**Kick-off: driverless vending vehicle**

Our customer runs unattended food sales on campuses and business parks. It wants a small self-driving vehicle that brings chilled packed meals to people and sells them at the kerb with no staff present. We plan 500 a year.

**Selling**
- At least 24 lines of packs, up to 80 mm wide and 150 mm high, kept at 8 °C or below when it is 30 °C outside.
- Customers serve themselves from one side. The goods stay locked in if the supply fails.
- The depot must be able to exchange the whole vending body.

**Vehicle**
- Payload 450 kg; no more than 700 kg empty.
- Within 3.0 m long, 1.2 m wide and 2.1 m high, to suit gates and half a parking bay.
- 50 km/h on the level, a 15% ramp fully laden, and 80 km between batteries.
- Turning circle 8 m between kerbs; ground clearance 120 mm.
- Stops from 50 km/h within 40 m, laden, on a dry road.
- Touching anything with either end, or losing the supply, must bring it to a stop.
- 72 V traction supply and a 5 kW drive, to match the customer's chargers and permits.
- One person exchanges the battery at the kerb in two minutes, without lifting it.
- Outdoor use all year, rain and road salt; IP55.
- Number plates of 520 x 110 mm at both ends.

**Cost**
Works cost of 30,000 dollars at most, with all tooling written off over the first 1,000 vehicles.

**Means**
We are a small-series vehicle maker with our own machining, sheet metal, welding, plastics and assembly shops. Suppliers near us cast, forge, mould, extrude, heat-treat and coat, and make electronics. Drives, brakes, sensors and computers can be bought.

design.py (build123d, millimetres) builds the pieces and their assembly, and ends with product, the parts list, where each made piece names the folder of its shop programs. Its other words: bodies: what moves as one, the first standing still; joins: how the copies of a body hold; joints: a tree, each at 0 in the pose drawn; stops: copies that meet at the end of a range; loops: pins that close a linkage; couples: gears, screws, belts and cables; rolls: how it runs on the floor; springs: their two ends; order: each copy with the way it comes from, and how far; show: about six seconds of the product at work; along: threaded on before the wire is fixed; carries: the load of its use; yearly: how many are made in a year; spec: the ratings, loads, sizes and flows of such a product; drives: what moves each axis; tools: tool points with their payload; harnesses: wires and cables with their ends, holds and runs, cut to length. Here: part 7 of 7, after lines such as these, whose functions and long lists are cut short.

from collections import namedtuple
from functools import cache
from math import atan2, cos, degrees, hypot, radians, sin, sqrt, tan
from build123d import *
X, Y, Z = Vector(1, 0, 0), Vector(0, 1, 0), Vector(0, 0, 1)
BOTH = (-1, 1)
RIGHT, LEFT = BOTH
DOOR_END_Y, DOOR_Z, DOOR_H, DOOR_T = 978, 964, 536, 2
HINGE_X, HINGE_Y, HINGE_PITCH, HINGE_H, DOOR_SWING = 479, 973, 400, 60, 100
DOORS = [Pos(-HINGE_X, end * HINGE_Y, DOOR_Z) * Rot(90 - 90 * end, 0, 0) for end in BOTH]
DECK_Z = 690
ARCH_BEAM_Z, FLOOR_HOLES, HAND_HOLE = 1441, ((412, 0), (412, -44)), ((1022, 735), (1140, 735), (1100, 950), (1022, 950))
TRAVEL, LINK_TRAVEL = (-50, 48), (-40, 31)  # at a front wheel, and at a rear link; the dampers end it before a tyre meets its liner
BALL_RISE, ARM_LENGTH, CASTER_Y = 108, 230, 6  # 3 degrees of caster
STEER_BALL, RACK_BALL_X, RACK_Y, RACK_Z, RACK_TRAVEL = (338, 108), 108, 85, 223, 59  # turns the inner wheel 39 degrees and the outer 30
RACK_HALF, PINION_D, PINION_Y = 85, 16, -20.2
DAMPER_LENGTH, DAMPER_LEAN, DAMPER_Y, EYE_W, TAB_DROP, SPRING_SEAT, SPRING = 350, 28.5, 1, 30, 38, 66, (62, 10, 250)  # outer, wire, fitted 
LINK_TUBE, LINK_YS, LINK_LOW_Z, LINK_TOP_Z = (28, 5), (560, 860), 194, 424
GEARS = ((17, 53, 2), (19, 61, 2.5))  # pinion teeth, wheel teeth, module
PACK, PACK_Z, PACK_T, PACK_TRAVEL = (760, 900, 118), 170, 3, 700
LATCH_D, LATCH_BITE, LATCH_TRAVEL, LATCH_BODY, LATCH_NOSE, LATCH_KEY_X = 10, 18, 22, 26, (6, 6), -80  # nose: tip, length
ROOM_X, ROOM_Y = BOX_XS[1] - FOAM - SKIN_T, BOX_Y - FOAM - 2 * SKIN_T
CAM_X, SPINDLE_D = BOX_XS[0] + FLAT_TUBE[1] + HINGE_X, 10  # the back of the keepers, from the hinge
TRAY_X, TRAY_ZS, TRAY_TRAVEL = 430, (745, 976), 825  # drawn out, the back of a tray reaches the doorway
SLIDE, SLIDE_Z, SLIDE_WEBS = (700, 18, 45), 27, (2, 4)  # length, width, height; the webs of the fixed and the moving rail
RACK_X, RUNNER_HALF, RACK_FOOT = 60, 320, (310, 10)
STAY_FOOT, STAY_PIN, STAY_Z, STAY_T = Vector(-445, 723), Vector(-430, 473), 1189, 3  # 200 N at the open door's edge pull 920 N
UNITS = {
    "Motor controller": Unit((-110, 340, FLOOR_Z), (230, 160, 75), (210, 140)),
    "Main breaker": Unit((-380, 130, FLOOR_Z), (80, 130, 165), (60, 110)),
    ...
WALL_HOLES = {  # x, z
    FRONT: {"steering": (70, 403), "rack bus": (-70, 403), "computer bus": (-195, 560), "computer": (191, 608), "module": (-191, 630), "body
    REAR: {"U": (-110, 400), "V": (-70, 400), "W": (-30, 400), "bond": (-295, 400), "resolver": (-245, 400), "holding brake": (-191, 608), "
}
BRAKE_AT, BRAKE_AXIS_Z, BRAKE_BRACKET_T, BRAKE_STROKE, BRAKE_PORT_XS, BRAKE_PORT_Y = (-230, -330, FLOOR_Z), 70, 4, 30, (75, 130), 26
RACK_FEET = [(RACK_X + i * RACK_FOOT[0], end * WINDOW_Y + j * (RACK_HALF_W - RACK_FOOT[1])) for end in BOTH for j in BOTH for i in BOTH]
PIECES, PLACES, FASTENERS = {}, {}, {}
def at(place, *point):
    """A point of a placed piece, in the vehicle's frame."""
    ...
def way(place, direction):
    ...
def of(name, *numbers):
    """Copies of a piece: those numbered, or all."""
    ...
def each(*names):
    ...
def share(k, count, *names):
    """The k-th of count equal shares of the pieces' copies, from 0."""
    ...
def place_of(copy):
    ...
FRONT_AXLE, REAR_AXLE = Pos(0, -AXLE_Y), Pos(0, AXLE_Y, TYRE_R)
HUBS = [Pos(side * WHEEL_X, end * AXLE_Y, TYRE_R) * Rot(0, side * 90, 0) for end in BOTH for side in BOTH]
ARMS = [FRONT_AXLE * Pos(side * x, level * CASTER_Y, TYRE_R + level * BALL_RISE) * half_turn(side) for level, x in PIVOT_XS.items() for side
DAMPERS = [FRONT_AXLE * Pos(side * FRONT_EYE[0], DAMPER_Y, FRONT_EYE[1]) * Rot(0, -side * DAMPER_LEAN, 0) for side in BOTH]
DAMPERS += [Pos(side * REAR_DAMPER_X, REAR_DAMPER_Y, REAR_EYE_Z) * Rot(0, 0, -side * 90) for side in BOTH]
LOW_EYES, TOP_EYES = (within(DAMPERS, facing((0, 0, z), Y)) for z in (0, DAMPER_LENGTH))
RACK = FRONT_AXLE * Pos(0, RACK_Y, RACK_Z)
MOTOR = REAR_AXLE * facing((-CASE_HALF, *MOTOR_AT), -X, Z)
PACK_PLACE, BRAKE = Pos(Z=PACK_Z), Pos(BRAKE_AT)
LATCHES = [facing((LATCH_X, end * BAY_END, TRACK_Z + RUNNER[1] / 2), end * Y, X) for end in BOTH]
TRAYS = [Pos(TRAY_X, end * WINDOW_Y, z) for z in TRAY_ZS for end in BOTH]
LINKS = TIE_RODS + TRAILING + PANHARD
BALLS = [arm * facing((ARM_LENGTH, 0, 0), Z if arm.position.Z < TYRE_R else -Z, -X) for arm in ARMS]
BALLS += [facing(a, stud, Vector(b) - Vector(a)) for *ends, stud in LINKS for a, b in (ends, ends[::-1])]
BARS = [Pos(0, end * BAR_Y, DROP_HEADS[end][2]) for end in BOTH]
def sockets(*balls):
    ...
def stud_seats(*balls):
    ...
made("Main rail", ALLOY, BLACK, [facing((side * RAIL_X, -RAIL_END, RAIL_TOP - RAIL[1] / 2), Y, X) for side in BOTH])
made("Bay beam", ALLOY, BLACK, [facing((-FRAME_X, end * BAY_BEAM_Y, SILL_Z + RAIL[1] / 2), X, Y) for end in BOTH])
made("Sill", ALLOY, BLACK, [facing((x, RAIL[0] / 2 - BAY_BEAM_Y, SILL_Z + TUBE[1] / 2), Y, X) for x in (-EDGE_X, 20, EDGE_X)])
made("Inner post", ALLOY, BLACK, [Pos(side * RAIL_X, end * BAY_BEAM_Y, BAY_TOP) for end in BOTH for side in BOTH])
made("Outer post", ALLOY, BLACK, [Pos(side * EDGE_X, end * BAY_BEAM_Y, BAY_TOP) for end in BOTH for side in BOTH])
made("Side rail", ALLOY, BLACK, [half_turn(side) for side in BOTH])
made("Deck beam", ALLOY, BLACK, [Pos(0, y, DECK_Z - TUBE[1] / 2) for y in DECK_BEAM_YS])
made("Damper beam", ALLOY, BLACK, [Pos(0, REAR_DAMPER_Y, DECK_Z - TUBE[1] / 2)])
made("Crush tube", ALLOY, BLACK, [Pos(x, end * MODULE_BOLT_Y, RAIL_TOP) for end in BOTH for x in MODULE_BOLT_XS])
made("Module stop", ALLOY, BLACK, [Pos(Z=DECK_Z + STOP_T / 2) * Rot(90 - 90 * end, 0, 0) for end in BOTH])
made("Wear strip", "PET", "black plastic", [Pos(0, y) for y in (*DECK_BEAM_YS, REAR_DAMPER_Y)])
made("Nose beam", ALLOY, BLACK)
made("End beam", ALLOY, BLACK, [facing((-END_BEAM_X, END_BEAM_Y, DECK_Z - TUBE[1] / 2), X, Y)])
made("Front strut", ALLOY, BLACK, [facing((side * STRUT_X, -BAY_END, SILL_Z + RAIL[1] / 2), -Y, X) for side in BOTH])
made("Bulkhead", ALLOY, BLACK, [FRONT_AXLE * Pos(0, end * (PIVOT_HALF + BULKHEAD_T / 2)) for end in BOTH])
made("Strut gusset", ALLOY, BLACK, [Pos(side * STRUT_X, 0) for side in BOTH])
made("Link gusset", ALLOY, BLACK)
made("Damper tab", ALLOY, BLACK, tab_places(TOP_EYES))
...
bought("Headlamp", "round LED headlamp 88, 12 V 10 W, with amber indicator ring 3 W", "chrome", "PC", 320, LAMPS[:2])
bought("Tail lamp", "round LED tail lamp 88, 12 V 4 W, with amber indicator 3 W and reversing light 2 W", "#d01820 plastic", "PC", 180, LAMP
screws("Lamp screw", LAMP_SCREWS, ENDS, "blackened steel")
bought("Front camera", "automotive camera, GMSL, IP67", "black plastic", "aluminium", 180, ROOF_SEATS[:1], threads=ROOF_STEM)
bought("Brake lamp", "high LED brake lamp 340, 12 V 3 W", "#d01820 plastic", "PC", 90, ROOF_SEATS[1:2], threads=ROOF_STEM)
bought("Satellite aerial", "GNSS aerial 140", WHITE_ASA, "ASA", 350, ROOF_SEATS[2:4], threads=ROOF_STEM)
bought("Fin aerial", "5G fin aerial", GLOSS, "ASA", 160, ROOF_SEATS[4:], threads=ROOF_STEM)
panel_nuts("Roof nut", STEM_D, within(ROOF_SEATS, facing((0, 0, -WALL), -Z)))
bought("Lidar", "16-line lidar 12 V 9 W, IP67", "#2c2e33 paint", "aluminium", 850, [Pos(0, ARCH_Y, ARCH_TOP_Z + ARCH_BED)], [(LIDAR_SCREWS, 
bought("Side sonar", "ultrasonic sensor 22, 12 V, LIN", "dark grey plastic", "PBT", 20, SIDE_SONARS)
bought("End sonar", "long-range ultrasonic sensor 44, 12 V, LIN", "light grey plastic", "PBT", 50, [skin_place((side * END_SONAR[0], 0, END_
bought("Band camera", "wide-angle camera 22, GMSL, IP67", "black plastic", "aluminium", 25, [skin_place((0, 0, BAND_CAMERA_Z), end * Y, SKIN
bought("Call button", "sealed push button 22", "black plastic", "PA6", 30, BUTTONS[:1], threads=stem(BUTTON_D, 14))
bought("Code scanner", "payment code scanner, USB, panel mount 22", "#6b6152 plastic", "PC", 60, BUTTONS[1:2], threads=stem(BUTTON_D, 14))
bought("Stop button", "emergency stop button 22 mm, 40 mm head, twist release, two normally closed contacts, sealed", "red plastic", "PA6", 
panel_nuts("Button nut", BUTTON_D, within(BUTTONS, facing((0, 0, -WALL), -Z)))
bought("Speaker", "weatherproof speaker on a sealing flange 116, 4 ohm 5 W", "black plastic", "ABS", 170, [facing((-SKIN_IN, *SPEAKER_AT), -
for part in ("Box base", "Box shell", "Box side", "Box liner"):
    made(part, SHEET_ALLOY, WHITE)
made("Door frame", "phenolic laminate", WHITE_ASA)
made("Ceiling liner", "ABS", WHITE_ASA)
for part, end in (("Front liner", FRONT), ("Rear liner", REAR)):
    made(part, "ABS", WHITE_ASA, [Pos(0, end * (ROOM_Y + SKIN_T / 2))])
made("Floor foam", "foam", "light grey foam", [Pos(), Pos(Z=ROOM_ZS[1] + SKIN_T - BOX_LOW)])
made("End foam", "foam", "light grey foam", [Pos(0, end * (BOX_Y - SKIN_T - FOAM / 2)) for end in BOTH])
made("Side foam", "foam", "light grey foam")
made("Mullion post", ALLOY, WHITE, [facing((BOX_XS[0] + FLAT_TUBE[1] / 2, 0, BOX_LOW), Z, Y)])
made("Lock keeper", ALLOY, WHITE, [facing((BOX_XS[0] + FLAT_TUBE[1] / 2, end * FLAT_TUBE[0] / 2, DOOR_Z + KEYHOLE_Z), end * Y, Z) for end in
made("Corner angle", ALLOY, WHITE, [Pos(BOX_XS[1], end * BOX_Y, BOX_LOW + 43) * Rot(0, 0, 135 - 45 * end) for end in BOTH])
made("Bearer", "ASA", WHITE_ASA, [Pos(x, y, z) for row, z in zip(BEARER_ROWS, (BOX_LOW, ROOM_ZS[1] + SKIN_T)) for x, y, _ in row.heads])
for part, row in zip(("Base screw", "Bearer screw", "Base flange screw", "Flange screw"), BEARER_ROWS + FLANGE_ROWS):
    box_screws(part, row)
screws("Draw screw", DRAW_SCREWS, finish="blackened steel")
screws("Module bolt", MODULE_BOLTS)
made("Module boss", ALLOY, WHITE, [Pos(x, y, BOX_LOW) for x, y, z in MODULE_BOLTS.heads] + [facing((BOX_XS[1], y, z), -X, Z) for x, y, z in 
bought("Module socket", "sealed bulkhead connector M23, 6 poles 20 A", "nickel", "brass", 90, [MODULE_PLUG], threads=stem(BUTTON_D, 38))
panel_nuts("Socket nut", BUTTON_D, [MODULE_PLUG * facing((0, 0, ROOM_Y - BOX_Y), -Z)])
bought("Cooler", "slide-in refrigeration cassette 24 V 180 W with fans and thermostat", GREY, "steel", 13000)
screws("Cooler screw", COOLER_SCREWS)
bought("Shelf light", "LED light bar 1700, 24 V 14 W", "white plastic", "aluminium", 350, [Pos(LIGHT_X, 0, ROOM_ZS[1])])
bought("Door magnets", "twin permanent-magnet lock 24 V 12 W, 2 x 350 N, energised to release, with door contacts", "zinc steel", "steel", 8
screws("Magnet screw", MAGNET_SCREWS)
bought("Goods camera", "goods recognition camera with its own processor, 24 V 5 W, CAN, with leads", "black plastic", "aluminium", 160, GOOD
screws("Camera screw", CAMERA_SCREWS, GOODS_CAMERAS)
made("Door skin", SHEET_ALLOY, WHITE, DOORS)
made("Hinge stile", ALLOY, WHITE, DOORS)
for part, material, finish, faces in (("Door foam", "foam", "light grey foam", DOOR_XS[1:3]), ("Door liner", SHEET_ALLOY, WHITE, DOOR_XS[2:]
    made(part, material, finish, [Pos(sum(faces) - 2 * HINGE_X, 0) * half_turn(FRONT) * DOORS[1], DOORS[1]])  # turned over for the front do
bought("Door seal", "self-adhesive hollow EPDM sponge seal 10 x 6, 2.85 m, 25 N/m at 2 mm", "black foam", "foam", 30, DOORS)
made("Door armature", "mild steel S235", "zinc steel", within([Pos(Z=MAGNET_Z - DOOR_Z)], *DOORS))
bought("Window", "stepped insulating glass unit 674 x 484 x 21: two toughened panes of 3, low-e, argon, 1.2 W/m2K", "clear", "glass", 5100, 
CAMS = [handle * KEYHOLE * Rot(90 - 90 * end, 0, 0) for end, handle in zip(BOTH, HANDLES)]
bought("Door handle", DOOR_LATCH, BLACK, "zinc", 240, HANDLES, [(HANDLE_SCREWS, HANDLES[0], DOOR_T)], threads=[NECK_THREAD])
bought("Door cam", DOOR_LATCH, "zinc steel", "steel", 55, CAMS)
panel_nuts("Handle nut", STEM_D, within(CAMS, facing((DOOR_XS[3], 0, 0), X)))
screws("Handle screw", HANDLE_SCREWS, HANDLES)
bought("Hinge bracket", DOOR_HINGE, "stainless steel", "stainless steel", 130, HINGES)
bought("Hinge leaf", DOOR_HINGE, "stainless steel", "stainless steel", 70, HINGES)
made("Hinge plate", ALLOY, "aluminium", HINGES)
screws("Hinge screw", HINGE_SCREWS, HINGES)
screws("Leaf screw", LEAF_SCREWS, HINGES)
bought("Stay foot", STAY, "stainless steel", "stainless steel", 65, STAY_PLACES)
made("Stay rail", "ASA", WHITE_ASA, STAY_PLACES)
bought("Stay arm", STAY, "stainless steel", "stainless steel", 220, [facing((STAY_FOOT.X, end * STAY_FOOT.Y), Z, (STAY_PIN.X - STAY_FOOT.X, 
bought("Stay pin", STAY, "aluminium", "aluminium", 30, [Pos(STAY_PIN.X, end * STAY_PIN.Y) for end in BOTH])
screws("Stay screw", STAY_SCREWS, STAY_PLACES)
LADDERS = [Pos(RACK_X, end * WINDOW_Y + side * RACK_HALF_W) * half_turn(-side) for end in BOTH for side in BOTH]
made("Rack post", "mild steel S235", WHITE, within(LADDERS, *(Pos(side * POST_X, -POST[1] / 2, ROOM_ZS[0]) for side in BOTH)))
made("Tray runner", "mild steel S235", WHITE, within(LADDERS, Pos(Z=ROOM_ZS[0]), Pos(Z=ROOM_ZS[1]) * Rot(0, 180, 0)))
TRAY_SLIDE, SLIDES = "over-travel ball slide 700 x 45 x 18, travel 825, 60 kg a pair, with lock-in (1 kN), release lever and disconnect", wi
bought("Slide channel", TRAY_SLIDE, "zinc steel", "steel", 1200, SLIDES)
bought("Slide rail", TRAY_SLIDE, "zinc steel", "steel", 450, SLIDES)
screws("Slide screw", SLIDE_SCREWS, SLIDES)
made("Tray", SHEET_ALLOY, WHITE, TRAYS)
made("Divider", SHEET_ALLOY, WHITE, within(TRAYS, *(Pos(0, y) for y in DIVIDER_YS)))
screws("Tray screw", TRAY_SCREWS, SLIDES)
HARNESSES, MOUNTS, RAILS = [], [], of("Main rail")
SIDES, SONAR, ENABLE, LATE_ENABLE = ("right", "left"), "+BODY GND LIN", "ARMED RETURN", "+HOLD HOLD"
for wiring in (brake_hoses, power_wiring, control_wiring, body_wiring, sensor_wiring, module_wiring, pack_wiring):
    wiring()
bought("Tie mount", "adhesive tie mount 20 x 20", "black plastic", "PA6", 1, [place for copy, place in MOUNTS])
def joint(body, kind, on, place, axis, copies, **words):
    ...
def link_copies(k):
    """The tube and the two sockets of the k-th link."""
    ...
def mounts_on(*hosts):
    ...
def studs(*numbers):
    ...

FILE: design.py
def eye_bolts(*numbers):
    return [copy for name in ("Damper ball", "Damper bolt", "Damper nut") for copy in of(name, *numbers)]


def swing(radius, travel):
    return [round(degrees(atan2(rise, sqrt(radius**2 - rise**2))), 1) for rise in travel]


BODIES, JOINTS, LOOPS = {"frame": []}, [], []
WISHBONE = ("Pivot tube", "Wishbone leg", "Apex block", "Pivot bush")
ROAD_WHEEL = ("Brake disc", "Wheel", "Tyre", "Tyre valve", "Valve nut", "Wheel bolt")
AXLE_HALF = ("Axle tube", "Axle flange", "Bearing housing", "Caliper plate", "Axle plate", "Outer axle plate", "Link block")

joint("steering", "slide", "frame", RACK, -X, each("Rack bar") + studs(5, 7), range=[-RACK_TRAVEL, RACK_TRAVEL])
joint("steering pinion", "hinge", "frame", RACK * Pos(0, PINION_Y), Z, each("Steering pinion"))
for k, side in enumerate(SIDES):
    knuckle = share(k, 2, "Knuckle", "Knuckle rib", "Steering arm", "Stub axle", "Stub sleeve", "Front bearing inner", "Caliper") + of("Knuckle lug", k + 1, k + 3) + share(k, 4, "Caliper bolt") + of("Hub nut", k + 1, k + 5)
    joint(f"{side} lower arm", "hinge", "frame", ARMS[k], way(ARMS[k], -Y), share(k, 4, *WISHBONE) + share(k, 2, "Wishbone tab") + sockets(k + 1) + eye_bolts(k + 1) + of("Drop link stud", 2 * k + 1), range=swing(ARM_LENGTH, TRAVEL))
    joint(f"{side} upper arm", "hinge", "frame", ARMS[k + 2], way(ARMS[k], -Y), share(k + 2, 4, *WISHBONE) + sockets(k + 3))
    joint(f"{side} knuckle", "ball", f"{side} lower arm", BALLS[k], Z, knuckle + studs(k + 1, k + 3, 6 + 2 * k))
    joint(f"{side} tie rod", "ball", "steering", BALLS[4 + 2 * k], way(BALLS[4 + 2 * k], X), link_copies(k))
    joint(f"{side} front wheel", "hinge", f"{side} knuckle", HUBS[k], X, share(k, 4, *ROAD_WHEEL) + share(k, 2, "Front hub", "Front bearing outer") + of("Circlip", k + 1))
    LOOPS.append({"between": [f"{side} upper arm", f"{side} knuckle"], "type": "ball", "at": at(BALLS[k + 2]), "axis": list(Z)})
    LOOPS.append({"between": [f"{side} tie rod", f"{side} knuckle"], "type": "ball", "at": at(BALLS[5 + 2 * k]), "axis": list(Z)})

axle = each(*AXLE_HALF, "Panhard lug", "Axle bolt", "Bond screw", "Gear case", "Motor stator", "Holding brake", "Rear bearing outer", "Rear circlip", "Rear caliper")
axle += share(1, 2, "Caliper bolt") + of("Drop link stud", 5, 7) + mounts_on("Axle tube")
for k, link in enumerate(("right link", "left link", "upper link", "lateral rod"), 2):
    joint(link, "ball", "frame", BALLS[4 + 2 * k], way(BALLS[4 + 2 * k], X), link_copies(k))
    if link.startswith(SIDES):
        JOINTS[-1].update(axis=list(X), range={"turn": swing(LINK_YS[1] - LINK_YS[0], LINK_TRAVEL)})
    if link == "right link":
        joint("rear axle", "ball", link, BALLS[5 + 2 * k], X, axle + studs(10, 12, 14, 16) + eye_bolts(3, 4))
    else:
        LOOPS.append({"between": [link, "rear axle"], "type": "ball", "at": at(BALLS[5 + 2 * k]), "axis": list(X)})
for k, side in enumerate(SIDES):
    shaft = share(k, 2, "Rear hub", "Half shaft", "Thrust washer", "Key", "Side gear", "Rear bearing inner")
    joint(f"{side} rear wheel", "hinge", "rear axle", HUBS[k + 2], X, shaft + share(k + 2, 4, *ROAD_WHEEL) + of("Hub nut", k + 3))
joint("differential", "hinge", "rear axle", REAR_AXLE, X, each("Differential"))
joint("countershaft", "hinge", "rear axle", place_of("Countershaft-1"), X, each("Countershaft"))
joint("rotor", "hinge", "rear axle", MOTOR, X, each("Motor rotor"))
for k, (end, carriers) in enumerate((("front", ("right lower arm", "left lower arm")), ("rear", ("rear axle", "rear axle")))):
    bar, levers = each("Front roll bar", "Rear roll bar")[k], (f"{end} bar", f"{end} bar twist")
    joint(levers[0], "hinge", "frame", BARS[k], X, [bar, *of("Drop link stud", 4 * k + 2)])
    joint(levers[1], "hinge", levers[0], BARS[k], X, of("Drop link stud", 4 * k + 4), flexes=bar)
    for n, (side, lever, carrier) in enumerate(zip(SIDES, levers, carriers), 2 * k):
        foot, head = DROPS[n]
        joint(f"{side} {end} drop link", "ball", carrier, foot, way(foot, X), share(n, 4, "Drop link", "Drop link head"))
        LOOPS.append({"between": [f"{side} {end} drop link", lever], "type": "ball", "at": at(head), "axis": way(head, Z)})

SPRINGS, DAMPER_BODIES = [], each("Damper body", "Rear damper body")

for k, (corner, carrier) in enumerate((("right front", "right lower arm"), ("left front", "left lower arm"), ("right rear", "rear axle"), ("left rear", "rear axle"))):
    rod, tube = f"{corner} damper rod", f"{corner} damper"
    joint(rod, "ball", "frame", TOP_EYES[k], way(DAMPERS[k], Z), share(k, 4, "Damper rod", "Spring seat"))
    joint(tube, "slide", rod, DAMPERS[k], way(DAMPERS[k], Z), [DAMPER_BODIES[k]])
    LOOPS.append({"between": [tube, carrier], "type": "ball", "at": at(DAMPERS[k]), "axis": way(LOW_EYES[k], Z)})
    SPRINGS.append({"copy": f"Road spring-{k + 1}", "from": [tube, at(DAMPERS[k], 0, 0, SPRING_SEAT)], "to": [rod, at(DAMPERS[k], 0, 0, SPRING_SEAT + SPRING[2])]})

joint("brake", "slide", "frame", BRAKE * Pos(Z=BRAKE_AXIS_Z), X, each("Brake rod", "Brake piston"), range=[0, BRAKE_STROKE])
for k, end in enumerate(("front", "rear")):
    joint(f"{end} latch", "slide", "frame", LATCHES[k], way(LATCHES[k], Z), of("Latch pin", k + 1), range=[0, LATCH_TRAVEL], holds_by=share(k, 2, "Latch body", "Latch pin"))
pack = ("Pack tray", "Pack corner", "Pack ledge", "Pack end ledge", "Pack rib", "Pack gasket", "Pack lid", "Pack runner", "Pack handle", "Cell module", "Busbar", "Pack fuse", "Battery manager", "Pack plug")
pack += ("Pack vent", "Vent nut", "Lid screw", "Cell bolt", "Manager screw", "Pole bolt", "Pull screw", "Plug screw")
joint("battery", "slide", "frame", PACK_PLACE, -X, each(*pack), range=[-1, PACK_TRAVEL], comes_out=True, after={"front latch": LATCH_TRAVEL, "rear latch": LATCH_TRAVEL})
for k, end in enumerate(("front", "rear")):  # a magnet holds each door shut until a buyer has paid; out of selling hours its cam is locked too
    door = share(k, 2, "Door skin", "Hinge stile", "Door foam", "Door liner", "Door armature", "Door seal", "Window", "Door handle", "Handle screw", "Handle nut", "Hinge leaf", "Leaf screw", "Stay rail", "Stay foot", "Stay screw")
    joint(f"{end} door", "hinge", "frame", DOORS[k], way(DOORS[k], -Z), door, range=[0, DOOR_SWING], after={f"{end} door lock": 90}, holds_by="hand")
    joint(f"{end} door lock", "hinge", f"{end} door", CAMS[k] * Pos(CAM_X - 10, 0), -BOTH[k] * X, of("Door cam", k + 1), range=[0, 90], holds_by=share(k, 2, "Door handle", "Door cam"))
    arm = PLACES["Stay arm"][k] * Pos(Z=STAY_Z + STAY_T / 2)
    joint(f"{end} stay", "hinge", f"{end} door", arm, Z, of("Stay arm", k + 1))
    LOOPS.append({"between": [f"{end} stay", "frame"], "type": "slot", "at": at(PLACES["Stay pin"][k], 0, 0, STAY_Z + STAY_T / 2), "axis": list(Z), "along": way(arm, X)})
for k, end in enumerate(("front", "rear") * len(TRAY_ZS)):
    tray = share(k, len(TRAYS), "Tray", "Divider", "Slide rail", "Tray screw")
    opened = {f"{end} door lock": 90, f"{end} door": DOOR_SWING}
    joint(f"tray {k + 1}", "slide", "frame", TRAYS[k] * Pos(RACK_X - TRAY_X, 0, SLIDE_Z), -X, tray, range=[0, TRAY_TRAVEL], comes_out=True, after=opened, holds_by=share(2 * k, len(SLIDES), "Slide channel", "Slide rail"))

COUPLES = [
    # Only the mean of the rear wheels follows the differential; in a bend they differ
    *({"follows": f"{side} rear wheel", "drive": "differential", "ratio": 1, "between": [f"Side gear-{k}", "Differential-1"], "unit": True} for k, side in enumerate(SIDES, 1)),
    {"follows": "countershaft", "drive": "differential", "ratio": -GEARS[1][1] / GEARS[1][0], "between": ["Countershaft-1", "Differential-1"], "unit": True},
    {"follows": "rotor", "drive": "countershaft", "ratio": -GEARS[0][1] / GEARS[0][0], "between": ["Motor rotor-1", "Countershaft-1"], "unit": True},
    {"follows": "steering pinion", "drive": "steering", "ratio": degrees(2 / PINION_D), "between": ["Steering pinion-1", "Rack bar-1"], "unit": True},
]
DRIVES = [
    {"joint": "differential", "by": ["Motor stator-1", "Motor rotor-1"], "rated": 230, "peak": 625, "speed": 2800, "brake": True},  # the gears lose 4%
    {"joint": "steering", "by": ["Rack housing-1", "Rack bar-1"], "rated": 2600, "peak": 5000, "speed": 55},
    {"joint": "brake", "by": ["Brake pusher-1", "Brake rod-1"], "rated": 1500, "peak": 2500, "speed": 100},
]


# ======== Joins
def joined(kind, first, second):
    """Each copy of the longer list to its share of the shorter one; a name stands for all its copies."""
    many, few = sorted((of(v) if isinstance(v, str) else v for v in (first, second)), key=len, reverse=True)
    return [[copy, few[n * len(few) // len(many)], kind] for n, copy in enumerate(many)]


def crossed(kind, first, second):
    return [[a, b, kind] for a in first for b in second]


JOINS = [
    # Aluminium: MIG and TIG
    *crossed("weld", of("Sill"), of("Bay beam")),
    *crossed("weld", RAILS, each("Deck beam", "Damper beam", "Nose beam", "End beam", "Bulkhead", "Lamp carrier", "Computer shelf")),
    *crossed("weld", of("Side rail"), each("Deck beam", "Damper beam")),
    *crossed("weld", of("Hoop tube"), each("Nose beam", "End beam", "Roof bow", "Arch beam")),
    *crossed("weld", SIDE_FRAMES, of("Roof bow")),
    *crossed("weld", each("Front strut", "Strut gusset"), ["Bay beam-1", "Bulkhead-2"]),
    *joined("weld", "Strut gusset", "Front strut"),
    *joined("weld", "Link gusset", ["Bay beam-2", "Upper link bracket-1"]),
    *(pair for k in (0, 1) for pair in crossed("weld", share(k, 2, "Tier tube"), share(k, 2, "Pillar"))),
    *joined("weld", "Crush tube", of("Deck beam", 1, 5)),
    *joined("weld", "Module stop", of("Deck beam", 1, 5)),
    *joined("weld", "Inner post", "Bay beam"),
    *joined("weld", "Inner post", RAILS * 2),
    *joined("weld", "Outer post", "Bay beam"),
    *joined("weld", "Outer post", of("Side rail") * 2),
    *joined("weld", "Pillar", of("Side rail") * 2),
    *joined("weld", "Pillar", SIDE_FRAMES * 2),
    *joined("weld", "Damper tab", RAILS + of("Damper beam") * 2),
    *joined("weld", each("Lower link bracket", "Upper link bracket"), ["Bay beam-2"]),
    *joined("weld", "Lower link bracket", "Rear partition"),
    *joined("weld", ["Main rail-2", "Damper beam-1"], "Panhard hanger"),
    *joined("weld", "Bumper hanger", RAILS * 2),
    *joined("weld", "Bumper hanger", "Bumper beam"),
    *joined("weld", "Bumper hanger", "Liner stay"),
    *joined("weld", "Bumper hanger", "Bar pad"),
    *joined("weld", "Liner pad", "Bay beam"),
    *joined("weld", "Sill lug", of("Sill", 1, 3)),
    *joined("weld", each("Front partition", "Rear partition"), "Bay beam"),
    *joined("weld", each("Front partition", "Rear partition"), "Bay end plate"),
    *joined("weld", "Sill", "Equipment floor"),
    *(pair for name in ("Bay beam", "Outer post") for pair in joined("weld", name, each("Front bay wall", "Rear bay wall"))),
    *joined("weld", "Router shelf", ["Tier tube-1"]),
    *joined("weld", "Arch spacer", "Arch beam"),
    *joined("weld", "Arch foot", "Arch core"),
    *joined("weld", each("Pack runner", "Pack corner", "Pack ledge", "Pack end ledge", "Pack rib"), "Pack tray"),
    *(pair for name in ("Cabinet corner", "Cabinet ledge") for pair in joined("weld", name, "Cabinet")),
    *joined("weld", "Screen corner", "Screen housing"),
    *joined("weld", each("Module boss", "Box shell", "Mullion post"), "Box base"),
    *joined("weld", each("Mullion post", "Corner angle"), "Box shell"),
    *joined("weld", "Lock keeper", "Mullion post"),
    *joined("weld", "Hinge stile", "Door skin"),
    *joined("weld", "Divider", "Tray"),
    # Aluminium: capacitor discharge, which leaves the face clean
    *joined("weld", "Cover stud", "Front quarter cover"),
    # Steel: MAG
    *joined("weld", "Wishbone leg", "Pivot tube"),
    *joined("weld", "Wishbone leg", "Apex block"),
    *joined("weld", "Wishbone tab", of("Apex block", 1, 2)),
    *(pair for name in ("Knuckle rib", "Steering arm") for pair in joined("weld", name, "Knuckle")),
    *(pair for name in ("Axle flange", "Bearing housing", "Axle plate", "Outer axle plate") for pair in joined("weld", name, "Axle tube")),
    *joined("weld", "Knuckle lug", of("Knuckle") * 2),
    *joined("weld", "Knuckle lug", of("Knuckle rib") * 2),
    *joined("weld", "Steering arm", of("Knuckle rib", 2, 4)),
    *(pair for name in ("Axle plate", "Outer axle plate") for pair in joined("weld", name, "Link block")),
    *joined("weld", "Caliper plate", "Bearing housing"),
    *joined("weld", "Panhard lug", ["Axle plate-1"]),
    *(pair for k in range(4) for pair in crossed("weld", share(k, 4, "Tray runner"), share(k, 4, "Rack post"))),
    # Pressed and clipped
    *joined("press", "Pivot bush", "Pivot tube"),
    *joined("press", "Key", "Half shaft"),
    *joined("press", "Front bearing outer", "Front hub"),
    *joined("press", "Tyre", "Wheel"),  # the beads are levered over the rim, and air seats them
    *joined("press", "Rear bearing outer", "Bearing housing"),
    *joined("press", "Rear bearing inner", "Rear hub"),
    *joined("press", stud_seats(1, 2, 3, 4, 6, 8), each("Knuckle lug", "Steering arm")),
    *joined("press", stud_seats(9, 11, 13, 15), each("Lower link bracket", "Upper link bracket", "Panhard hanger")),
    *joined("press", stud_seats(10, 12, 16), each("Axle plate", "Panhard lug")),
    *joined("press", "Stud boot", each("Contactor", "Motor controller")),
    *joined("press", "Cable bush", ["Side frame-1"]),
    *joined("press", "Standoff", "Cabinet"),  # blind and self-clinching
    *joined("snap", "Skirt catch", "Side rail"),
    *joined("snap", "Nose catch", "Hoop tube"),
    *joined("snap", "Wall grommet", [wall for wall, holes in zip(each("Front bay wall", "Rear bay wall"), WALL_HOLES.values()) for hole in holes]),
    *joined("snap", each("Floor grommet", "Roof grommet"), of("Equipment floor") * len(FLOOR_HOLES) + of("Roof")),
    *joined("snap", "Grommet", "Cabinet"),
    # Polyurethane adhesive; tie mounts, gaskets and door seals are self-adhesive
    *([mount, host, "glue"] for mount, (host, place) in zip(of("Tie mount"), MOUNTS)),
    *(pair for name in ("Skirt catch", "Sill block") for pair in joined("glue", name, "Side skirt")),
    *joined("glue", "Panel block", each("Front bumper", "Rear bumper")),
    *joined("glue", each("Nose catch", "Nose foot"), "Front panel"),
    *crossed("glue", each("Roof", "Rear panel"), of("Roof bead")),
    *joined("glue", each("Roof bead", "Hoop bead"), of("Hoop tube") + SIDE_FRAMES),
    *joined("glue", "Hoop joint seal", "Hoop bead"),
    *joined("glue", [f"{quarter} hoop-1" for quarter in QUARTERS], "Hoop bead"),
    *joined("glue", each("Right header", "Left header"), SIDE_FRAMES),
    *joined("glue", each("Pack ledge", "Pack end ledge"), "Pack gasket"),
    *joined("glue", "Cabinet ledge", "Cabinet gasket"),
    *joined("glue", "Pack buffer", "Bay end plate"),
    *(pair for name in ("Hoop seal", "Nose strip") for pair in joined("glue", name, "Hoop tube")),
    *joined("glue", each("Front seal", "Rear seal"), each("Front panel", "Rear panel")),
    *joined("glue", "Corner cap", "Rear bumper"),
    # Sonars, cameras and speaker clip into bonded holders
    *joined("glue", "End sonar", each("Front bumper", "Rear bumper")),
    *joined("glue", "Side sonar", of("Front bumper", 1, 1) + of("Side skirt") * 2 + of("Front bumper") * 4),
    *joined("glue", "Band camera", each("Lamp band", "Tail band")),
    *joined("glue", "Speaker", ["Front quarter cover-1"]),
    *joined("glue", "Floor foam", each("Box base", "Box shell")),
    *joined("glue", ["Floor foam-1", "Side foam-1", "Floor foam-2", "Shelf light-1"], each("Box liner", "Ceiling liner")),
    *joined("glue", each("End foam", "Hinge plate"), "Box shell"),
    *joined("glue", "End foam", each("Front liner", "Rear liner")),
    *joined("glue", each("Side foam", "Corner angle", "Box base", "Box shell"), "Box side"),
    *joined("glue", of("Bearer")[: len(RACK_FEET)], "Box liner"),
    *joined("glue", of("Bearer")[len(RACK_FEET) :], "Ceiling liner"),
    *joined("glue", "Wear strip", each("Deck beam", "Damper beam")),
    *joined("glue", each("Floor foam", "End foam", "Mullion post", "Lock keeper"), "Door frame"),
    *joined("glue", of("Tray runner")[::2] + of("Tray runner")[1::2], each("Box liner", "Ceiling liner")),
    *(pair for name in ("Door foam", "Window", "Stay rail") for pair in joined("glue", name, "Door skin")),
    *(pair for name in ("Door foam", "Door seal", "Stay rail", "Door armature") for pair in joined("glue", name, "Door liner")),
]


# ======== Order of assembly
def put(copies, come_from, travel):
    """One step for all the copies."""
    return [{"put": copies, "from": list(come_from), "travel": travel}]


def singly(copies, come_from, travel):
    return [step for copy in copies for step in put([copy], come_from, travel)]


def along(copies, travel, axis=Z):
    """Each copy comes along an axis of its own."""
    return [step for copy in copies for step in put([copy], way(place_of(copy), axis), travel)]


def led(copies, *moves):
    """One step along several straight moves, from the place outward."""
    return [{"put": copies, "path": [list(move) for move in moves]}]


def inward(copies, travel, axis=X):
    """Each copy comes from its own side or end of the vehicle."""
    return [step for copy in copies for step in put([copy], axis * (1 if place_of(copy).position.dot(axis) > 0 else -1), travel)]


def aside(name, steps, come_from, travel):
    return [{"group": name, "steps": steps}, *put([f"@{name}"], come_from, travel)]


def first(*copies):
    return [{"put": list(copies)}]


def poured(copies):
    return [{"put": copies, "in_place": "poured"}]


def ball_joint(number):
    return put(sockets(number) + of("Ball stud", number), way(BALLS[number - 1], -X), 40)


def link_steps(k, *moves):
    tube, stud = link_copies(k)[0], LINKS[k][2]
    steps = [{"group": f"link {k + 1}", "steps": first(tube) + ball_joint(5 + 2 * k) + ball_joint(6 + 2 * k)}]
    steps += led([f"@link {k + 1}"], stud * -31, *moves)
    return steps + led(of("Ball nut", 5 + 2 * k), stud * 17.3, *moves[:-1]) + along(of("Ball nut", 6 + 2 * k), 17.3)


def wishbone_steps(k):
    out = way(ARMS[k], X)
    steps = first(f"Pivot tube-{k + 1}") + put(share(k, 4, "Wishbone leg"), out, 30) + put(of("Apex block", k + 1), out, 30)
    steps += put(share(k, 2, "Wishbone tab"), Z, 30) if k < 2 else []
    return steps + along(share(k, 4, "Pivot bush"), 40, -Z) + along(of("Pivot sleeve", k + 1), 250) + ball_joint(k + 1)


def damper_steps(k, come_from, travel):
    unit = [DAMPER_BODIES[k]] + of("Damper rod", k + 1) + of("Damper ball", k + 1, k + 5)
    steps = aside(f"damper {k + 1}", first(*unit) + along(share(k, 4, "Road spring", "Spring seat"), 320), come_from, travel)
    return steps + along(of("Damper bolt", k + 5), 66) + led(of("Damper nut", k + 5), way(TOP_EYES[k], -Z * 22), *[Y * 130] * (k > 1))


def eye_steps(number, bolt_travel=66, nut_travel=22):
    return along(of("Damper bolt", number), bolt_travel) + along(of("Damper nut", number), nut_travel)


def cabinet_steps(k, board):
    steps = first(f"Cabinet-{k + 1}") + along(share(k, 2, "Cabinet corner", "Cabinet ledge", "Cabinet gasket"), 100)
    return steps + along(share(k, 2, "Standoff", "Grommet"), 20, -Z) + put(of(board), Z, 100) + along(share(k, 2, "Board screw"), 100)


def frame_steps():
    steps = first("Bay beam-1") + put(of("Sill"), Y, 50) + put(["Bay beam-2"], Y, 50) + put(each("Front partition", "Rear partition"), -Z, 50)
    steps += put(of("Bay end plate"), -Z, 150) + put(each("Lower link bracket", "Upper link bracket"), Y, 50) + put(of("Equipment floor"), Z, 80)
    steps += put(each("Inner post", "Outer post"), Z, 50) + put(each("Front bay wall", "Rear bay wall"), Z, 300)
    steps += put(each("Main rail", "Side rail"), Z, 50) + put(of("Front strut"), -Y, 50)
    steps += put(each("Bulkhead", "Bumper hanger"), -Z, 450) + put(each("Bumper beam", "Strut gusset", "Liner stay"), -Z, 200) + put(of("Link gusset"), Z, 50) + along(of("Bar pad"), 50, -Y)
    steps += inward(of("Liner pad"), 30, Y) + along(of("Sill lug"), 30, X) + put(each("Deck beam", "Damper beam", "Nose beam", "End beam", "Computer shelf"), Z, 60) + put(each("Crush tube", "Module stop"), Z, 50)
    steps += put(each("Damper tab", "Panhard hanger"), -Z, 520) + along(of("Lamp carrier"), 60, -Y) + put(of("Pillar"), Z, 60) + inward(of("Tier tube"), 300, Y)
    steps += put(of("Router shelf"), -Y, 300) + put(of("Hoop tube"), Z, 600) + put(of("Roof bow"), -Z, 100) + put(of("Arch beam"), Z, 100)
    steps += put(of("Arch spacer"), Z, 50) + inward(SIDE_FRAMES, 50) + [step for strip in of("Wear strip") for step in led([strip], Z * 50, -place_of(strip).position / 10 + Z * 10)]
    return steps + along([m for m in of("Tie mount") if m not in mounts_on("Axle tube")], 40)


def pivot_steps(k):
    return put(share(k, 4, "Pivot shim", "Pivot spacer"), way(ARMS[k], X), 50) + along(share(k, 4, "Pivot bolt"), 55)


def roll_bar_steps(k):
    """The bar, with a drop link screwed into each end."""
    links = [put(share(n, 4, "Drop link", "Drop link head", "Drop link stud"), way(DROPS[n][1], -Z), 30) for n in (2 * k, 2 * k + 1)]
    return sum(links, first(each("Front roll bar", "Rear roll bar")[k]))


def bar_bearing_steps(k):
    """The half that lies on the pad slides in along the bar."""
    halves, end = share(k, 2, "Bar bearing"), BOTH[k]
    steps = [step for half, side in zip(halves[::2], BOTH) for step in led([half], -side * X * 75, end * Y * 30)]
    return steps + along(halves[1::2], 30, -Y) + along(share(k, 2, "Bar bolt"), 65)


def front_axle_steps():
    steps = put(each("Rack housing", "Rack bar", "Steering pinion"), -Z, 200) + along(of("Rack bolt")[::-1], 30)
    lower = roll_bar_steps(0)
    for k, side in enumerate(BOTH):
        out, n = side * X, k + 1
        steps += aside(f"upper wishbone {n}", wishbone_steps(k + 2), out, 450) + pivot_steps(k + 2)
        steps += damper_steps(k, way(DAMPERS[k], -Z), 400)
        knuckle = first(f"Knuckle-{n}") + singly(share(k, 2, "Knuckle rib", "Steering arm") + of("Knuckle lug", n, n + 2), -out, 100)
        knuckle += along(stud_seats(n, n + 2, 6 + 2 * k), 20, -Z) + put(of("Stub axle", n), out, 60) + singly(of("Stub sleeve", n) + of("Hub nut", n + 4), -out, 50)
        steps += aside(f"knuckle {n}", knuckle, -Z, 40) + led(of("Ball nut", n + 2), -Z * 25, -out * 25, -Y * 100, out * 300)
        lower += aside(f"lower wishbone {n}", wishbone_steps(k), Y, 30)
    steps += aside("lower wishbones", lower, -Z, 300)
    for k, side in enumerate(BOTH):
        out, n = side * X, k + 1
        steps += pivot_steps(k) + led(of("Ball nut", n), Z * 17.3, out * 100)
        steps += eye_steps(n, bolt_travel=140) + link_steps(k, out * 110, Y * 120, -Z * 400)
        hub = first(f"Front hub-{n}") + put(share(k, 2, "Front bearing inner", "Front bearing outer"), -out, 60) + put(of("Circlip", n), -out, 30)
        steps += aside(f"front hub {n}", hub, out, 120) + along(of("Hub nut", n), 80)
    return steps + bar_bearing_steps(0)


def rear_axle_steps():
    steps = first(*each("Gear case", "Differential", "Side gear", "Countershaft", "Motor stator", "Motor rotor", "Holding brake")) + along(of("Bond screw"), 20)
    for k, side in enumerate(BOTH):
        out, n = side * X, k + 1
        half = first(f"Axle tube-{n}") + singly(share(k, 2, "Axle plate", "Outer axle plate", "Bearing housing", "Caliper plate"), out, 120) + put(of("Axle flange", n), -out, 30) + put(of("Link block", n), Z, 40)
        half += put(of("Panhard lug"), -Y, 30) + along(stud_seats(16), 20, -Z) if side == RIGHT else []
        steps += aside(f"axle half {n}", half + along(stud_seats(10 + 2 * k), 20, -Z), out, 260) + along(share(k, 2, "Axle bolt"), 30)
        shaft = first(f"Half shaft-{n}") + put(of("Thrust washer", n), out, 110) + along(share(k, 2, "Key"), 30, X)
        steps += aside(f"half shaft {n}", shaft, out, 420) + put(share(k, 2, "Rear bearing inner", "Rear bearing outer"), out, 110)
        steps += singly(share(k, 2, "Rear circlip", "Rear hub") + of("Hub nut", n + 2), out, 110)
    steps += along(mounts_on("Axle tube"), 20) + aside("rear bar", roll_bar_steps(1), Y, 30)
    steps = along(stud_seats(9, 11, 13, 15), 20, -Z) + aside("rear axle", steps, -Z, 400)
    steps += [step for k in (4, 5, 2, 3) for step in link_steps(k, *((Y * 250, Z * 80) if k == 4 else [-Z * 500]))] + bar_bearing_steps(1)
    return steps + damper_steps(2, -Y, 150) + eye_steps(3, nut_travel=80) + damper_steps(3, -Y, 150) + eye_steps(4, nut_travel=80)


def brake_steps():
    steps = along(of("Brake disc"), 120) + put(each("Caliper", "Rear caliper"), Y, 60) + along(of("Caliper bolt"), 25)
    unit = first("Brake bracket-1") + put(each("Brake pusher", "Brake rod"), -X, 50) + put(each("Master cylinder", "Brake piston"), X, 120) + along(of("Brake bolt"), 160)
    return steps + aside("brake unit", unit + along(of("Pressure limiter"), 20), -X, 500) + along(of("Brake foot screw"), 20)


def electric_steps():
    steps = along(each("Wall grommet", "Floor grommet"), 20, -Z)
    for k, (name, unit) in enumerate(UNITS.items()):
        steps += put(of(name), Z, 40) + along(share(k, len(UNITS), "Unit screw"), 180 if unit.at[2] < DECK_Z else 20)
    steps += aside("chassis cabinet", cabinet_steps(0, "Chassis board"), X, 350) + along(share(0, 2, "Cabinet screw") + of("Earth screw"), 100)
    steps += put(of("Roller track"), -Z, 150) + along(of("Track bolt"), 20) + put(of("Pack socket"), X, 100) + along(of("Socket screw"), 100)
    steps += [step for k, end in enumerate(BOTH) for step in put(share(k, 2, "Latch body", "Latch pin"), end * Y, 50)]
    return steps + along(each("Latch nut", "Pack buffer", "Stud boot"), 40)


def body_steps():
    steps = along(of("Wheel liner"), 300, X) + along(of("Liner screw"), 20)
    for k, side in enumerate(BOTH):
        steps += aside(f"skirt {k + 1}", first(f"Side skirt-{k + 1}") + put(share(k, 2, "Skirt catch", "Sill block"), -side * X, 60), side * X, 100)
    for n, end, out in ((1, "Front", -Y), (3, "Rear", Y)):
        steps += aside(f"{end} bumper", first(f"{end} bumper-1") + along(of("Panel block", n, n + 1), 60, -X), out, 320)
    steps += along(each("Block screw", "Sill screw"), 40) + put(of("Tail band"), Y, 100) + along(each("Lamp band", "Number plate", "Contact strip"), 100, -Y) + along(each("Plate screw", "Strip bolt"), 60)
    steps += along(each("Headlamp", "Tail lamp", "Lamp screw", "Corner cap", "Side sonar", "End sonar", "Band camera"), 60)
    roof = first("Roof-1") + along(each("Front camera", "Brake lamp", "Satellite aerial", "Fin aerial", "Roof nut"), 30) + put(of("Roof grommet"), -Z, 30)
    arch = first("Arch core-1") + inward(of("Arch foot"), 30) + put(of("Lidar seat"), Z, 30) + put(of("Sensor arch"), Z, 320) + put(of("Lidar"), Z, 30) + along(of("Lidar screw"), 50)
    steps += poured(of("Roof bead")) + aside("roof", roof, Z, 200) + aside("arch", arch, Z, 100) + along(of("Arch bolt"), 220)
    return steps + [step for copy in share(0, 2, "Cabinet lid", "Cabinet lid screw") for step in led([copy], Z * 400, X * 500)]


def room_steps():
    steps = first("Box liner-1") + put(["Floor foam-1"], -Z, 40) + put(of("Bearer")[: len(RACK_FEET)], -Z, 40) + inward(each("Front liner", "Rear liner"), 80, Y)
    steps += singly(["Ceiling liner-1", "Floor foam-2"], Z, 60) + put(of("Bearer")[len(RACK_FEET) :], Z, 40) + inward(of("End foam"), 80, Y) + put(of("Side foam"), X, 50)
    for k in range(len(LADDERS)):
        posts, runners = share(k, 4, "Rack post"), share(k, 4, "Tray runner")
        steps += aside(f"rack {k + 1}", first(posts[0]) + along(runners, 30, Y) + along(posts[1:], 30, -Y), -X, 900)
    steps += along(of("Slide channel"), 30, Y) + along(of("Slide screw"), 30)
    steps += aside("vending cabinet", cabinet_steps(1, "Vending board"), -X, 600)
    return steps + along(share(1, 2, "Cabinet screw"), 100) + put(of("Shelf light"), -X, 150)


def tray_steps(k):
    steps = first(f"Tray-{k + 1}") + put(share(k, 4, "Divider"), Z, 40)
    return steps + along(share(k, 4, "Slide rail"), 30, -Y) + along(share(k, 4, "Tray screw"), 20)


def module_steps():
    steps = first("Box base-1") + singly(each("Module boss", "Mullion post", "Lock keeper"), Z, 60) + put(of("Box shell"), Z, 560) + inward(of("Corner angle"), 30, Y) + put(of("Door frame"), -X, 60)
    steps += along(of("Hinge plate"), 30, -Y) + put(each("Door magnets", "Goods camera"), X, 40) + along(each("Magnet screw", "Camera screw"), 20)
    steps += door_steps(0) + door_steps(1)
    room = room_steps() + [step for k in range(len(TRAYS)) for step in aside(f"tray {k + 1}", tray_steps(k), -X, 950)]
    steps += aside("room", room, X, 1000) + put(of("Box side"), X, 30)
    steps += along(each("Base screw", "Bearer screw", "Base flange screw", "Flange screw", "Draw screw", "Module socket"), 50)
    steps += led(of("Socket nut"), Y * ROOM_Y, X * 950)  # through the cooler's opening
    return steps + along(share(1, 2, "Cabinet lid", "Cabinet lid screw"), 60) + put(of("Cooler"), X, 350) + along(of("Cooler screw"), 20)


def door_steps(k):
    layers = share(k, 2, "Hinge stile", "Window", "Stay rail", "Door foam", "Door liner", "Door seal", "Door armature")
    steps = first(f"Door skin-{k + 1}") + singly(layers, X, 40) + put(of("Door handle", k + 1), -X, 70) + along(share(k, 2, "Handle screw", "Handle nut"), 40)
    for n in (2 * k + 1, 2 * k + 2):
        steps += put(of("Hinge bracket", n) + of("Hinge leaf", n), X, 60)
    steps = aside(f"door {k + 1}", steps + along(share(k, 2, "Leaf screw"), 15), -X, 150) + along(share(k, 2, "Hinge screw"), 15) + put(of("Door cam", k + 1), X, 40)
    return steps + put(share(k, 2, "Stay foot", "Stay arm", "Stay pin"), X, 60) + along(share(k, 2, "Stay screw"), 20)


def pack_steps():
    steps = first("Pack tray-1") + inward(of("Pack runner"), 40, Y) + put(of("Pack rib"), -Z, 30) + along(each("Pack corner", "Pack ledge", "Pack end ledge", "Pack gasket"), 130)
    steps += put(of("Pack plug"), -X, 90) + put(of("Pack handle"), -X, 50) + along(each("Plug screw", "Pack vent", "Vent nut"), 20) + led(of("Pull screw"), X * 50, Z * 130)
    steps += put(each("Cell module", "Battery manager"), Z, 130) + along(each("Cell bolt", "Manager screw"), 20) + put(each("Busbar", "Pack fuse"), Z, 80)
    return steps + along(each("Pole bolt", "Pack lid", "Lid screw"), 80)


def closing_steps():
    steps = poured(of("Hoop bead")) + along(of("Hoop joint seal"), 120, X)
    for quarter in QUARTERS:
        steps += put(of(f"{quarter} hoop"), X if quarter.startswith("Left") else -X, 120)
    for k, side in enumerate(BOTH):
        cover = first(f"Front quarter cover-{k + 1}") + along(share(k, 2, "Cover stud"), 20) + put(of("Speaker"), X, 30) * (side == RIGHT)
        steps += aside(f"front cover {k + 1}", cover, side * X, 80) + led(share(k, 2, "Cover nut"), -side * X * 130, -Y * 400)  # through the open nose
    steps += aside("stop cover", first("Left rear quarter cover-1") + along(["Stop button-1", "Button nut-3"], 50), X, 80)
    steps += aside("header", first("Right header-1") + along(each("Call button", "Code scanner") + of("Button nut", 1, 2), 40), -X, 80)
    steps += aside("screen housing", first("Screen housing-1") + along(of("Screen corner"), 60), -X, 50)
    steps += along(each("Screen bolt", "Cable bush"), 70) + put(of("Display"), -X, 60) + along(of("Display screw"), 20)
    steps += inward(each("Right rear quarter cover", "Left header"), 50) + along(of("Cover screw"), 40)
    nose = first("Front panel-1") + along(of("Nose catch"), 30) + put(of("Nose foot"), Y, 30)
    steps += put(of("Nose strip"), -Y, 50) + aside("front panel", nose, -Y, 300) + along(of("Foot screw"), 60) + put(of("Front seal"), -Y, 300)
    return steps + singly(each("Rear panel", "Rear seal"), Y, 300) + singly(of("Hoop seal"), Z, 100)


ORDER = frame_steps() + front_axle_steps() + rear_axle_steps() + brake_steps() + electric_steps() + body_steps()
ORDER += aside("module", module_steps(), X, 1000) + along(of("Module bolt"), 150) + closing_steps()
for k, hub in enumerate(HUBS, 1):
    ORDER += aside(f"wheel {k}", first(f"Wheel-{k}") + along(of("Tyre valve", k), 60) + along(of("Valve nut", k), 30) + along(of("Tyre", k), 140), way(hub, Z), 200) + along(share(k - 1, 4, "Wheel bolt"), 80)
ORDER += aside("pack", pack_steps(), -X, 950)
ORDER[-1]["aside"] = {pin: [0, end * LATCH_TRAVEL, 0] for pin, end in zip(of("Latch pin"), BOTH)}

product = {
    "name": "Driverless vending vehicle",
    "yearly": 500,
    "pieces": PIECES,
    "bodies": BODIES,
    "joins": JOINS,
    "joints": JOINTS,
    "loops": LOOPS,
    "couples": COUPLES,
    "springs": SPRINGS,
    "drives": DRIVES,
    "stops": [
        {"joint": "battery", "at": -1, "between": ["Pack runner-1", "Bay end plate-1"]},
        *({"joint": f"{end} door", "at": DOOR_SWING, "between": [f"Stay arm-{k}", f"Stay pin-{k}"]} for k, end in enumerate(("front", "rear"), 1)),
    ],
    "rolls": {"along": list(-Y), "driven_by": "left rear wheel", "wheels": [[f"{side} {end} wheel", f"Tyre-{2 * i + j + 1}"] for i, end in enumerate(("front", "rear")) for j, side in enumerate(SIDES)]},
    "tools": [{"on": "Box base-1", "at": [0, 0, DOOR_Z], "payload_kg": 450}],
    "carries": [{"on": ["Box base-1"], "newtons": 4400}],
    # 72 V, 150 A from the pack, 125 A breaker: contactor, motor controller and motor on 35 mm2; both converters on its 15 A taps.
    # 12 V, 58 A from its converter and, through an 80 A fuse and the battery switch, from the standby battery. Breaker and switch
    # are reached under the right sill, and turn everything off. Fuse box: steering 40 A, brake 30 A, computer 25 A, chassis board 10 A.
    # Its minus is strapped to the frame; the 72 V and 24 V rails float.
    # The computer feeds lidar, cameras, router, text panel, scanner and speaker through their data cables, and the display on a lead of its own.
    # The chassis board has fuses for the front lamps, the rear lamps, and sonars and stop loop. The loop has two monitored channels,
    # ARMED on the plus side and RETURN on the minus side, through both contact strips and the stop button; the battery latches lie in
    # the first. When either opens, the contactor drops, the controller stops, the brake actuator sets the wheel brakes from its
    # capacitors, and the 24 V converter shuts the module off, whose doors stay locked. Holding brake and steering hang on a fuse of their own, +HOLD,
    # outside the loop: a timer on the board keeps the brake off and the rack live for 9 s, and the processor until the wheels stand.
    # From 50 km/h the laden vehicle stands after about 5 s.
    # The breaker's 3 A tap precharges the controller, and the contactor closes only when that reports a full dc link.
    # The motor's case, and with it the rear axle, is bonded to the frame on 16 mm2.
    # 24 V, 20 A from its converter, through the module's plug: cooler 10 A, vending board 5 A, which feeds light, door magnets and goods cameras.
    # A buyer pays at the screen; the magnets let go, and the cameras count what is taken. The vehicle drives on when both door contacts are closed.
    "harnesses": HARNESSES,
    "order": ORDER,
    "show": [
        {"move": {"differential": 180, "right lower arm": 9, "left lower arm": 9}, "seconds": 1},
        {"move": {"differential": 360, "right lower arm": 0, "left lower arm": 0}, "seconds": 1},
        {"move": {"brake": BRAKE_STROKE, "steering": RACK_TRAVEL, "left lower arm": 1.4}, "seconds": 1},
        {"move": {"steering": 0, "left lower arm": 0, "front door lock": 90, "rear door lock": 90}, "seconds": 1.5},
        {"move": {"front door": DOOR_SWING, "rear door": DOOR_SWING}, "seconds": 1},
        {"move": {"tray 2": 450, "tray 3": 450}, "seconds": 1},
    ],
    "spec": {"grams": 550000, "size": [1046, 2600, 1857], "volts": 72, "watts": 5000, "ip": 55},
}
